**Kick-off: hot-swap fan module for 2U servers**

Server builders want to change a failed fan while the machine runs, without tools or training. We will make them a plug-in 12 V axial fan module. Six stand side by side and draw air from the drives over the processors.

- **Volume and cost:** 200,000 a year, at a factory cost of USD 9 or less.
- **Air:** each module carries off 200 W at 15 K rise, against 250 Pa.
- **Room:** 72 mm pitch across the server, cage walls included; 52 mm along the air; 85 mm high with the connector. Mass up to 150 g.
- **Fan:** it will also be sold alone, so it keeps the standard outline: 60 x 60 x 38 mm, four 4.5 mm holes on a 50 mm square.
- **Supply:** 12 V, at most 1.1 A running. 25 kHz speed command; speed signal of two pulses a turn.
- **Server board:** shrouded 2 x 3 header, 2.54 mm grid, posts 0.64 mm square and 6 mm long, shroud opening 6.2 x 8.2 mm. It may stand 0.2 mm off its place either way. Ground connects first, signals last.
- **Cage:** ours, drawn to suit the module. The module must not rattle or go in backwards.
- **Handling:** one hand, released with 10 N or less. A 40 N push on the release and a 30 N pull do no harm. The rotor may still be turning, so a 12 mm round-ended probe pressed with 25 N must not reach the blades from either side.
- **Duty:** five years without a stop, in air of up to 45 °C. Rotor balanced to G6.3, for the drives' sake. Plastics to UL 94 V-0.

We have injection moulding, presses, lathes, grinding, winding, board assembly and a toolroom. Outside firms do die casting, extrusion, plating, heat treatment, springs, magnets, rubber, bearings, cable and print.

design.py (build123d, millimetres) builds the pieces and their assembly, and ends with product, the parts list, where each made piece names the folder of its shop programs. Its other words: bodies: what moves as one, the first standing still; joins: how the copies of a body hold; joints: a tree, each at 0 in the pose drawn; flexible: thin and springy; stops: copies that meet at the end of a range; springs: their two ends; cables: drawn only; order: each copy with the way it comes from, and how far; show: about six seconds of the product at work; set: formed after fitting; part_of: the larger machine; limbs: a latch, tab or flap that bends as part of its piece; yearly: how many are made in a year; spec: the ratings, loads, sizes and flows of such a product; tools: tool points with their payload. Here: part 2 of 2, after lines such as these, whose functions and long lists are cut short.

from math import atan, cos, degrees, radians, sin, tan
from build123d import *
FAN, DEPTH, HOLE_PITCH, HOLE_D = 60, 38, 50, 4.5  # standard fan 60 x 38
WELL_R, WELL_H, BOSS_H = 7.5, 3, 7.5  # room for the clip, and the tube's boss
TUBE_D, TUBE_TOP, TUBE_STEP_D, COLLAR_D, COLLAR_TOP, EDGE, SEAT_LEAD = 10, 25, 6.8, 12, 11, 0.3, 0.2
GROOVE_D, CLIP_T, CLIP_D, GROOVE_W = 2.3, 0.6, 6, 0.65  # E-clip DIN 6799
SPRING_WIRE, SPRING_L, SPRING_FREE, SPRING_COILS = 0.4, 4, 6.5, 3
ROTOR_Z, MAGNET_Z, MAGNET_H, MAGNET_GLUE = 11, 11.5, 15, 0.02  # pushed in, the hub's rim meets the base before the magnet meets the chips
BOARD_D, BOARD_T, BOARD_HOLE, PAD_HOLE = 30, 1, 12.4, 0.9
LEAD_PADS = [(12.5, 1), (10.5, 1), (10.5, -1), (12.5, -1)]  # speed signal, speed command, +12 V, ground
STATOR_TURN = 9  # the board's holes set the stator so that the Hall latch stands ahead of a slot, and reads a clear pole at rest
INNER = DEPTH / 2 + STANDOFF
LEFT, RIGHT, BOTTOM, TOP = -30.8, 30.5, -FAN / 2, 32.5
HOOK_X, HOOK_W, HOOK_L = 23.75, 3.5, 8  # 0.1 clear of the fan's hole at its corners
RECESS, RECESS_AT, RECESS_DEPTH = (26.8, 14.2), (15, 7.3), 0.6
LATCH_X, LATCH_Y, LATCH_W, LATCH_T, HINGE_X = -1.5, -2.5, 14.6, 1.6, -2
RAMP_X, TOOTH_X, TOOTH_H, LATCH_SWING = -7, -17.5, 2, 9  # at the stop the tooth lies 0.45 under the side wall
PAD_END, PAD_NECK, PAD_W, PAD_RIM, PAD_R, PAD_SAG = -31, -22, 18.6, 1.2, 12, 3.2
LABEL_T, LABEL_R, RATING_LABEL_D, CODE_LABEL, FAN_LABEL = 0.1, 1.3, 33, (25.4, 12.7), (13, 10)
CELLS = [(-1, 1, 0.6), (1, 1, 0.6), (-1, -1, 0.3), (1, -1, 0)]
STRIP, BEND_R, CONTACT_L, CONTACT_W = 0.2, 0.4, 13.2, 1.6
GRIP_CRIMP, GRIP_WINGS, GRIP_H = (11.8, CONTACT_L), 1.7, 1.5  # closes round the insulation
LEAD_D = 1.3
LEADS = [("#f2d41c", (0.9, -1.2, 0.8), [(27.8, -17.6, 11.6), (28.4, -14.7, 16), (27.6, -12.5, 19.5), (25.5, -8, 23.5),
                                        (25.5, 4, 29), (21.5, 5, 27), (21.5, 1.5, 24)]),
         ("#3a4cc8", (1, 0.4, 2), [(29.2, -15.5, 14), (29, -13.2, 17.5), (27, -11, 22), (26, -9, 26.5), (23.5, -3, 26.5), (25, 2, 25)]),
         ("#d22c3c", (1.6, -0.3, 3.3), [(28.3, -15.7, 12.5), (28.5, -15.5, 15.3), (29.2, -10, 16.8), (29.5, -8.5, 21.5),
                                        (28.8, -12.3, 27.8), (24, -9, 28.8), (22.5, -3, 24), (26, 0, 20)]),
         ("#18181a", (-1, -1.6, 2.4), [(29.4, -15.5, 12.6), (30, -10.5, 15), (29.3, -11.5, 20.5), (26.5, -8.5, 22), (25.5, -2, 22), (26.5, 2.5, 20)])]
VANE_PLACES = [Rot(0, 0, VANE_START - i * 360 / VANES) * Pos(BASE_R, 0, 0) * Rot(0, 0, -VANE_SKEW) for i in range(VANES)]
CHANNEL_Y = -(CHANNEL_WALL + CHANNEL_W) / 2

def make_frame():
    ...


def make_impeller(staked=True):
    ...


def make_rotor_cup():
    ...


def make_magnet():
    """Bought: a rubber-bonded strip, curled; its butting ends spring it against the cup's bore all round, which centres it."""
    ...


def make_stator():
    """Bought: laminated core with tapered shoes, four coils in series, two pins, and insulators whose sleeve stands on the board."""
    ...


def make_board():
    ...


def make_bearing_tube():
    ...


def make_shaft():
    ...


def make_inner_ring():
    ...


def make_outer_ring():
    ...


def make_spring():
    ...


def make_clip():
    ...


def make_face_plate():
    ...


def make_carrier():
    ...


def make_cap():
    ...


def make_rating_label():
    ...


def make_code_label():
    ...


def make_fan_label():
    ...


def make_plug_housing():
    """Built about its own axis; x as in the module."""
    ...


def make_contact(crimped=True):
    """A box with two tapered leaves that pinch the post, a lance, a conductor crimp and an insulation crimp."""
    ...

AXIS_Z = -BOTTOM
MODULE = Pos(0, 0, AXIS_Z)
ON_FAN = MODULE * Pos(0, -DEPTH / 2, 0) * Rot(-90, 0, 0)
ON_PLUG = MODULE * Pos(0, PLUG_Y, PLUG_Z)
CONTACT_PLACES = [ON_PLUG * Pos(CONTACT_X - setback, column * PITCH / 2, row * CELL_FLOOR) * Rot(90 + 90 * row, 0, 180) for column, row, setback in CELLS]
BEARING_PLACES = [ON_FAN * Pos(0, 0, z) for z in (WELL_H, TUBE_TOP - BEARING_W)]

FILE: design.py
if __name__ == "__main__":
    assembly = Compound(children=[
        ON_FAN * make_frame(),  # Frame-1
        ON_FAN * make_bearing_tube(),  # Bearing tube-1
        ON_FAN * Pos(0, 0, BOSS_H) * make_board(),  # Driver board-1
        ON_FAN * Rot(0, 0, STATOR_TURN) * make_stator(),  # Motor stator-1
        *[place * make_outer_ring() for place in BEARING_PLACES],  # Bearing outer ring
        *[place * make_inner_ring() for place in BEARING_PLACES],  # Bearing inner ring
        ON_FAN * make_impeller(),  # Impeller-1
        ON_FAN * Pos(0, 0, ROTOR_Z) * make_rotor_cup(),  # Rotor cup-1
        ON_FAN * Pos(0, 0, MAGNET_Z) * make_magnet(),  # Ring magnet-1
        ON_FAN * make_shaft(),  # Shaft-1
        ON_FAN * Pos(0, 0, TUBE_TOP) * make_spring(),  # Preload spring-1
        ON_FAN * Pos(0, 0, WELL_H - CLIP_T) * make_clip(),  # E-clip-1
        ON_FAN * Pos(0, 0, -LABEL_T) * make_rating_label(),  # Rating label-1
        MODULE * Pos(0, 8.5, FAN / 2) * make_fan_label(),  # Fan label-1
        MODULE * make_face_plate(),  # Face plate-1
        MODULE * make_carrier(),  # Carrier-1
        MODULE * make_cap(),  # Cap-1
        MODULE * Pos(*RECESS_AT, TOP - RECESS_DEPTH) * make_code_label(),  # Code label-1
        ON_PLUG * make_plug_housing(),  # Plug housing-1
        *[place * make_contact() for place in CONTACT_PLACES],  # Contact
    ])

def on_axis(z):
    return [0, z - DEPTH / 2, AXIS_Z]


def lead(pad, colour, groove, loop, contact):
    """From its hole in the board, along the groove and round the frame's corner to its contact's crimp."""
    start, end, depth = groove
    places = [ON_FAN * Pos(*pad, BOSS_H + BOARD_T / 2), ON_FAN * Pos(*pad, BOSS_H - 2.5),
              *[ON_FAN * VANE_PLACES[0] * Pos(12.5 * t - 0.5, CHANNEL_Y + start + (end - start) * t, depth) for t in (0, 0.3, 0.8, 1)],
              *[MODULE * Pos(*point) for point in loop], *[contact * Pos(x, 0, GRIP_H / 2) for x in (CONTACT_L + 2.5, CONTACT_L, GRIP_CRIMP[0])]]
    points = [place.position for place in places]
    legs = [(b - a).normalized() for a, b in zip(points, points[1:])]
    ways = [(before + after).normalized() for before, after in zip(legs[:1] + legs, legs + legs[-1:])]
    return {"d": LEAD_D, "finish": f"{colour} plastic", "through": [["frame", list(point), list(way)] for point, way in zip(points, ways)]}


CONTACTS = [f"Contact-{i + 1}" for i in range(len(CELLS))]
BEARING = "ball bearing 693ZZ 3 x 8 x 4"
FROM_INLET, FROM_OUTLET = [0, 1, 0], [0, -1, 0]

product = {
    "name": "Hot-swap server fan module, 60 mm",
    "yearly": 200000,
    "part_of": "2U server",
    "pieces": {
        "Frame": {"folder": "frame", "material": "PBT-GF30 V0", "finish": "#2c2d31 plastic"},
        "Impeller": {"folder": "impeller", "material": "PBT-GF30 V0", "finish": "#1c1d20 plastic", "set": True},
        "Bearing tube": {"folder": "bearing_tube", "material": "brass C360", "finish": "brass"},
        "Shaft": {"folder": "shaft", "material": "stainless steel 420", "finish": "stainless steel"},
        "Rotor cup": {"folder": "rotor_cup", "material": "steel DC01", "finish": "zinc steel"},
        "Preload spring": {"folder": "spring", "material": "stainless steel 304", "finish": "stainless steel"},
        "Driver board": {"folder": "board", "material": "FR4", "finish": "green"},
        "Face plate": {"folder": "face_plate", "material": "PC-ABS V0", "finish": "#36373b plastic"},
        "Carrier": {"folder": "carrier", "material": "PC-ABS V0", "finish": "#ea6428 plastic"},
        "Cap": {"folder": "cap", "material": "PC-ABS V0", "finish": "#36373b plastic"},
        "Plug housing": {"folder": "plug_housing", "material": "PA6 V0", "finish": "#8c8c8e plastic"},
        "Contact": {"folder": "contact", "material": "phosphor bronze", "finish": "gold", "flexible": True, "set": True},  # crimped on its lead
        "Rating label": {"folder": "rating_label", "material": "PET", "finish": "white plastic"},
        "Code label": {"folder": "code_label", "material": "PET", "finish": "white plastic"},
        "Fan label": {"folder": "fan_label", "material": "PET", "finish": "white plastic"},
        "Motor stator": {"bought": "fan motor stator 24.4 x 10, single phase, tapered shoes, 12 V 11 W, for 51 CFM 600 Pa", "material": "copper", "finish": "copper", "grams": 28},
        "Ring magnet": {"bought": "bonded ferrite ring magnet 29.2 x 25.2 x 15, curled strip, 4 poles", "material": "ferrite", "finish": "#3a3532 plastic", "grams": 9},
        "Bearing outer ring": {"bought": BEARING, "material": "bearing steel 100Cr6", "finish": "steel", "grams": 0.6},
        "Bearing inner ring": {"bought": BEARING, "material": "bearing steel 100Cr6", "finish": "steel", "grams": 0.2},
        "E-clip": {"bought": "DIN6799 2.3"},
    },
    "bodies": {"frame": ["Frame-1"],
               "rotor": ["Impeller-1", "Rotor cup-1", "Ring magnet-1", "Shaft-1", "Preload spring-1", "E-clip-1", "Bearing inner ring-1", "Bearing inner ring-2"]},
    # the cup is also a light press on the hub's ribs, and the inner rings are held by the spring and the clip alone
    "joins": [["Frame-1", "Bearing tube-1", "overmould"], ["Motor stator-1", "Bearing tube-1", "glue"], ["Driver board-1", "Motor stator-1", "solder"],
              ["Driver board-1", "Frame-1", "glue"], ["Bearing outer ring-1", "Bearing tube-1", "glue"], ["Bearing outer ring-2", "Bearing tube-1", "glue"],
              ["Impeller-1", "Shaft-1", "overmould"], ["Impeller-1", "Rotor cup-1", "stake"], ["Ring magnet-1", "Rotor cup-1", "glue"],
              ["E-clip-1", "Shaft-1", "snap"],
              ["Face plate-1", "Frame-1", "snap"], ["Carrier-1", "Frame-1", "snap"], ["Cap-1", "Face plate-1", "snap"], ["Cap-1", "Carrier-1", "snap"],
              ["Plug housing-1", "Carrier-1", "snap"], *[[contact, "Plug housing-1", "snap"] for contact in CONTACTS],
              ["Rating label-1", "Frame-1", "glue"], ["Fan label-1", "Frame-1", "glue"], ["Code label-1", "Carrier-1", "glue"]],
    "joints": [{"name": "spin", "type": "hinge", "on": "frame", "moves": "rotor", "at": on_axis(TUBE_TOP / 2), "axis": [0, 1, 0]}],
    "limbs": [{"name": "latch", "of": "Carrier-1", "box": [[PAD_END - 1, LATCH_Y - PAD_W / 2 - 1, 27], [HINGE_X, LATCH_Y + PAD_W / 2 + 1, TOP + TOOTH_H + 1]],
               "at": [HINGE_X, LATCH_Y, AXIS_Z + TOP - LATCH_T / 2], "axis": [0, -1, 0], "range": [0, LATCH_SWING]}],
    "stops": [{"joint": "latch", "at": LATCH_SWING, "between": ["latch", "Frame-1"]}],
    "springs": [{"copy": "Preload spring-1", "from": ["rotor", on_axis(TUBE_TOP)], "to": ["rotor", on_axis(TUBE_TOP + SPRING_L)]}],
    # each lead is soldered in the board, pinched in the frame's notch and crimped in its contact; only its way is given
    "cables": [lead(pad, *way, contact) for pad, way, contact in zip(LEAD_PADS, LEADS, CONTACT_PLACES)],

    "spec": {"volts": 12, "watts": 11.4, "grams": 131, "loads": [{"joint": "spin", "newton_metres": 0.02}], "mates": [["Frame-1", "fan 60"]],
             "flows": [{"of": "air", "in": [10, INNER - 2, AXIS_Z - 22], "out": [10, 2 - INNER, AXIS_Z - 22], "bore": 6}],
             "swap": {"pull": [-1, 0, 0], "grip": "Cap-1", "release": "latch", "tools": False},
             "air": {"in": [0, 1, 0], "watts": 200, "rise": 15}, "amps": {"Contact-3": 0.95, "Contact-4": 0.95}},

    "order": [
        {"put": ["Bearing tube-1"]},
        {"put": ["Frame-1"], "from": FROM_OUTLET, "travel": 40},  # moulded round the tube
        {"group": "stator", "steps": [{"put": ["Motor stator-1"]}, {"put": ["Driver board-1"], "from": FROM_OUTLET, "travel": 10}]},
        {"put": ["@stator"], "from": FROM_INLET, "travel": 40},
        {"put": ["Bearing outer ring-1", "Bearing inner ring-1"], "from": FROM_OUTLET, "travel": 15},
        {"put": ["Bearing outer ring-2", "Bearing inner ring-2"], "from": FROM_INLET, "travel": 25},
        {"group": "rotor", "steps": [{"put": ["Shaft-1"]}, {"put": ["Impeller-1"], "from": FROM_INLET, "travel": 30},  # moulded round the shaft
                                     {"put": ["Rotor cup-1"], "from": FROM_OUTLET, "travel": 35},
                                     {"put": ["Ring magnet-1"], "from": FROM_OUTLET, "travel": 30},
                                     {"put": ["Preload spring-1"], "from": FROM_OUTLET, "travel": 35}]},
        {"put": ["@rotor"], "from": FROM_INLET, "travel": 45},  # balanced in two planes to G6.3 before it goes in
        {"put": ["E-clip-1"], "path": [[-3.5, 0, 0], [0, -10, 0]]},
        {"put": ["Rating label-1"], "from": FROM_OUTLET, "travel": 10},
        {"put": ["Fan label-1"], "from": [0, 0, 1], "travel": 10},
        {"group": "plug", "steps": [{"put": ["Plug housing-1"]}, {"put": CONTACTS, "from": [-1, 0, 0], "travel": 20}]},
        {"group": "carrier", "steps": [{"put": ["Carrier-1"]}, {"put": ["@plug"], "from": [0, 0, -1], "travel": 20}]},
        {"put": ["@carrier"], "path": [[0, HOOK_L - 0.2, 0], [0, 0, 70]]},
        {"put": ["Face plate-1"], "from": FROM_OUTLET, "travel": 20},
        {"put": ["Cap-1"], "from": [-1, 0, 0], "travel": 20},
        {"put": ["Code label-1"], "from": [0, 0, 1], "travel": 10}],
    "show": [{"move": {"latch": LATCH_SWING}, "seconds": 1}, {"move": {"latch": 0}, "seconds": 0.6}, {"move": {"spin": 1800}, "seconds": 4.5, "steady": True}],
}
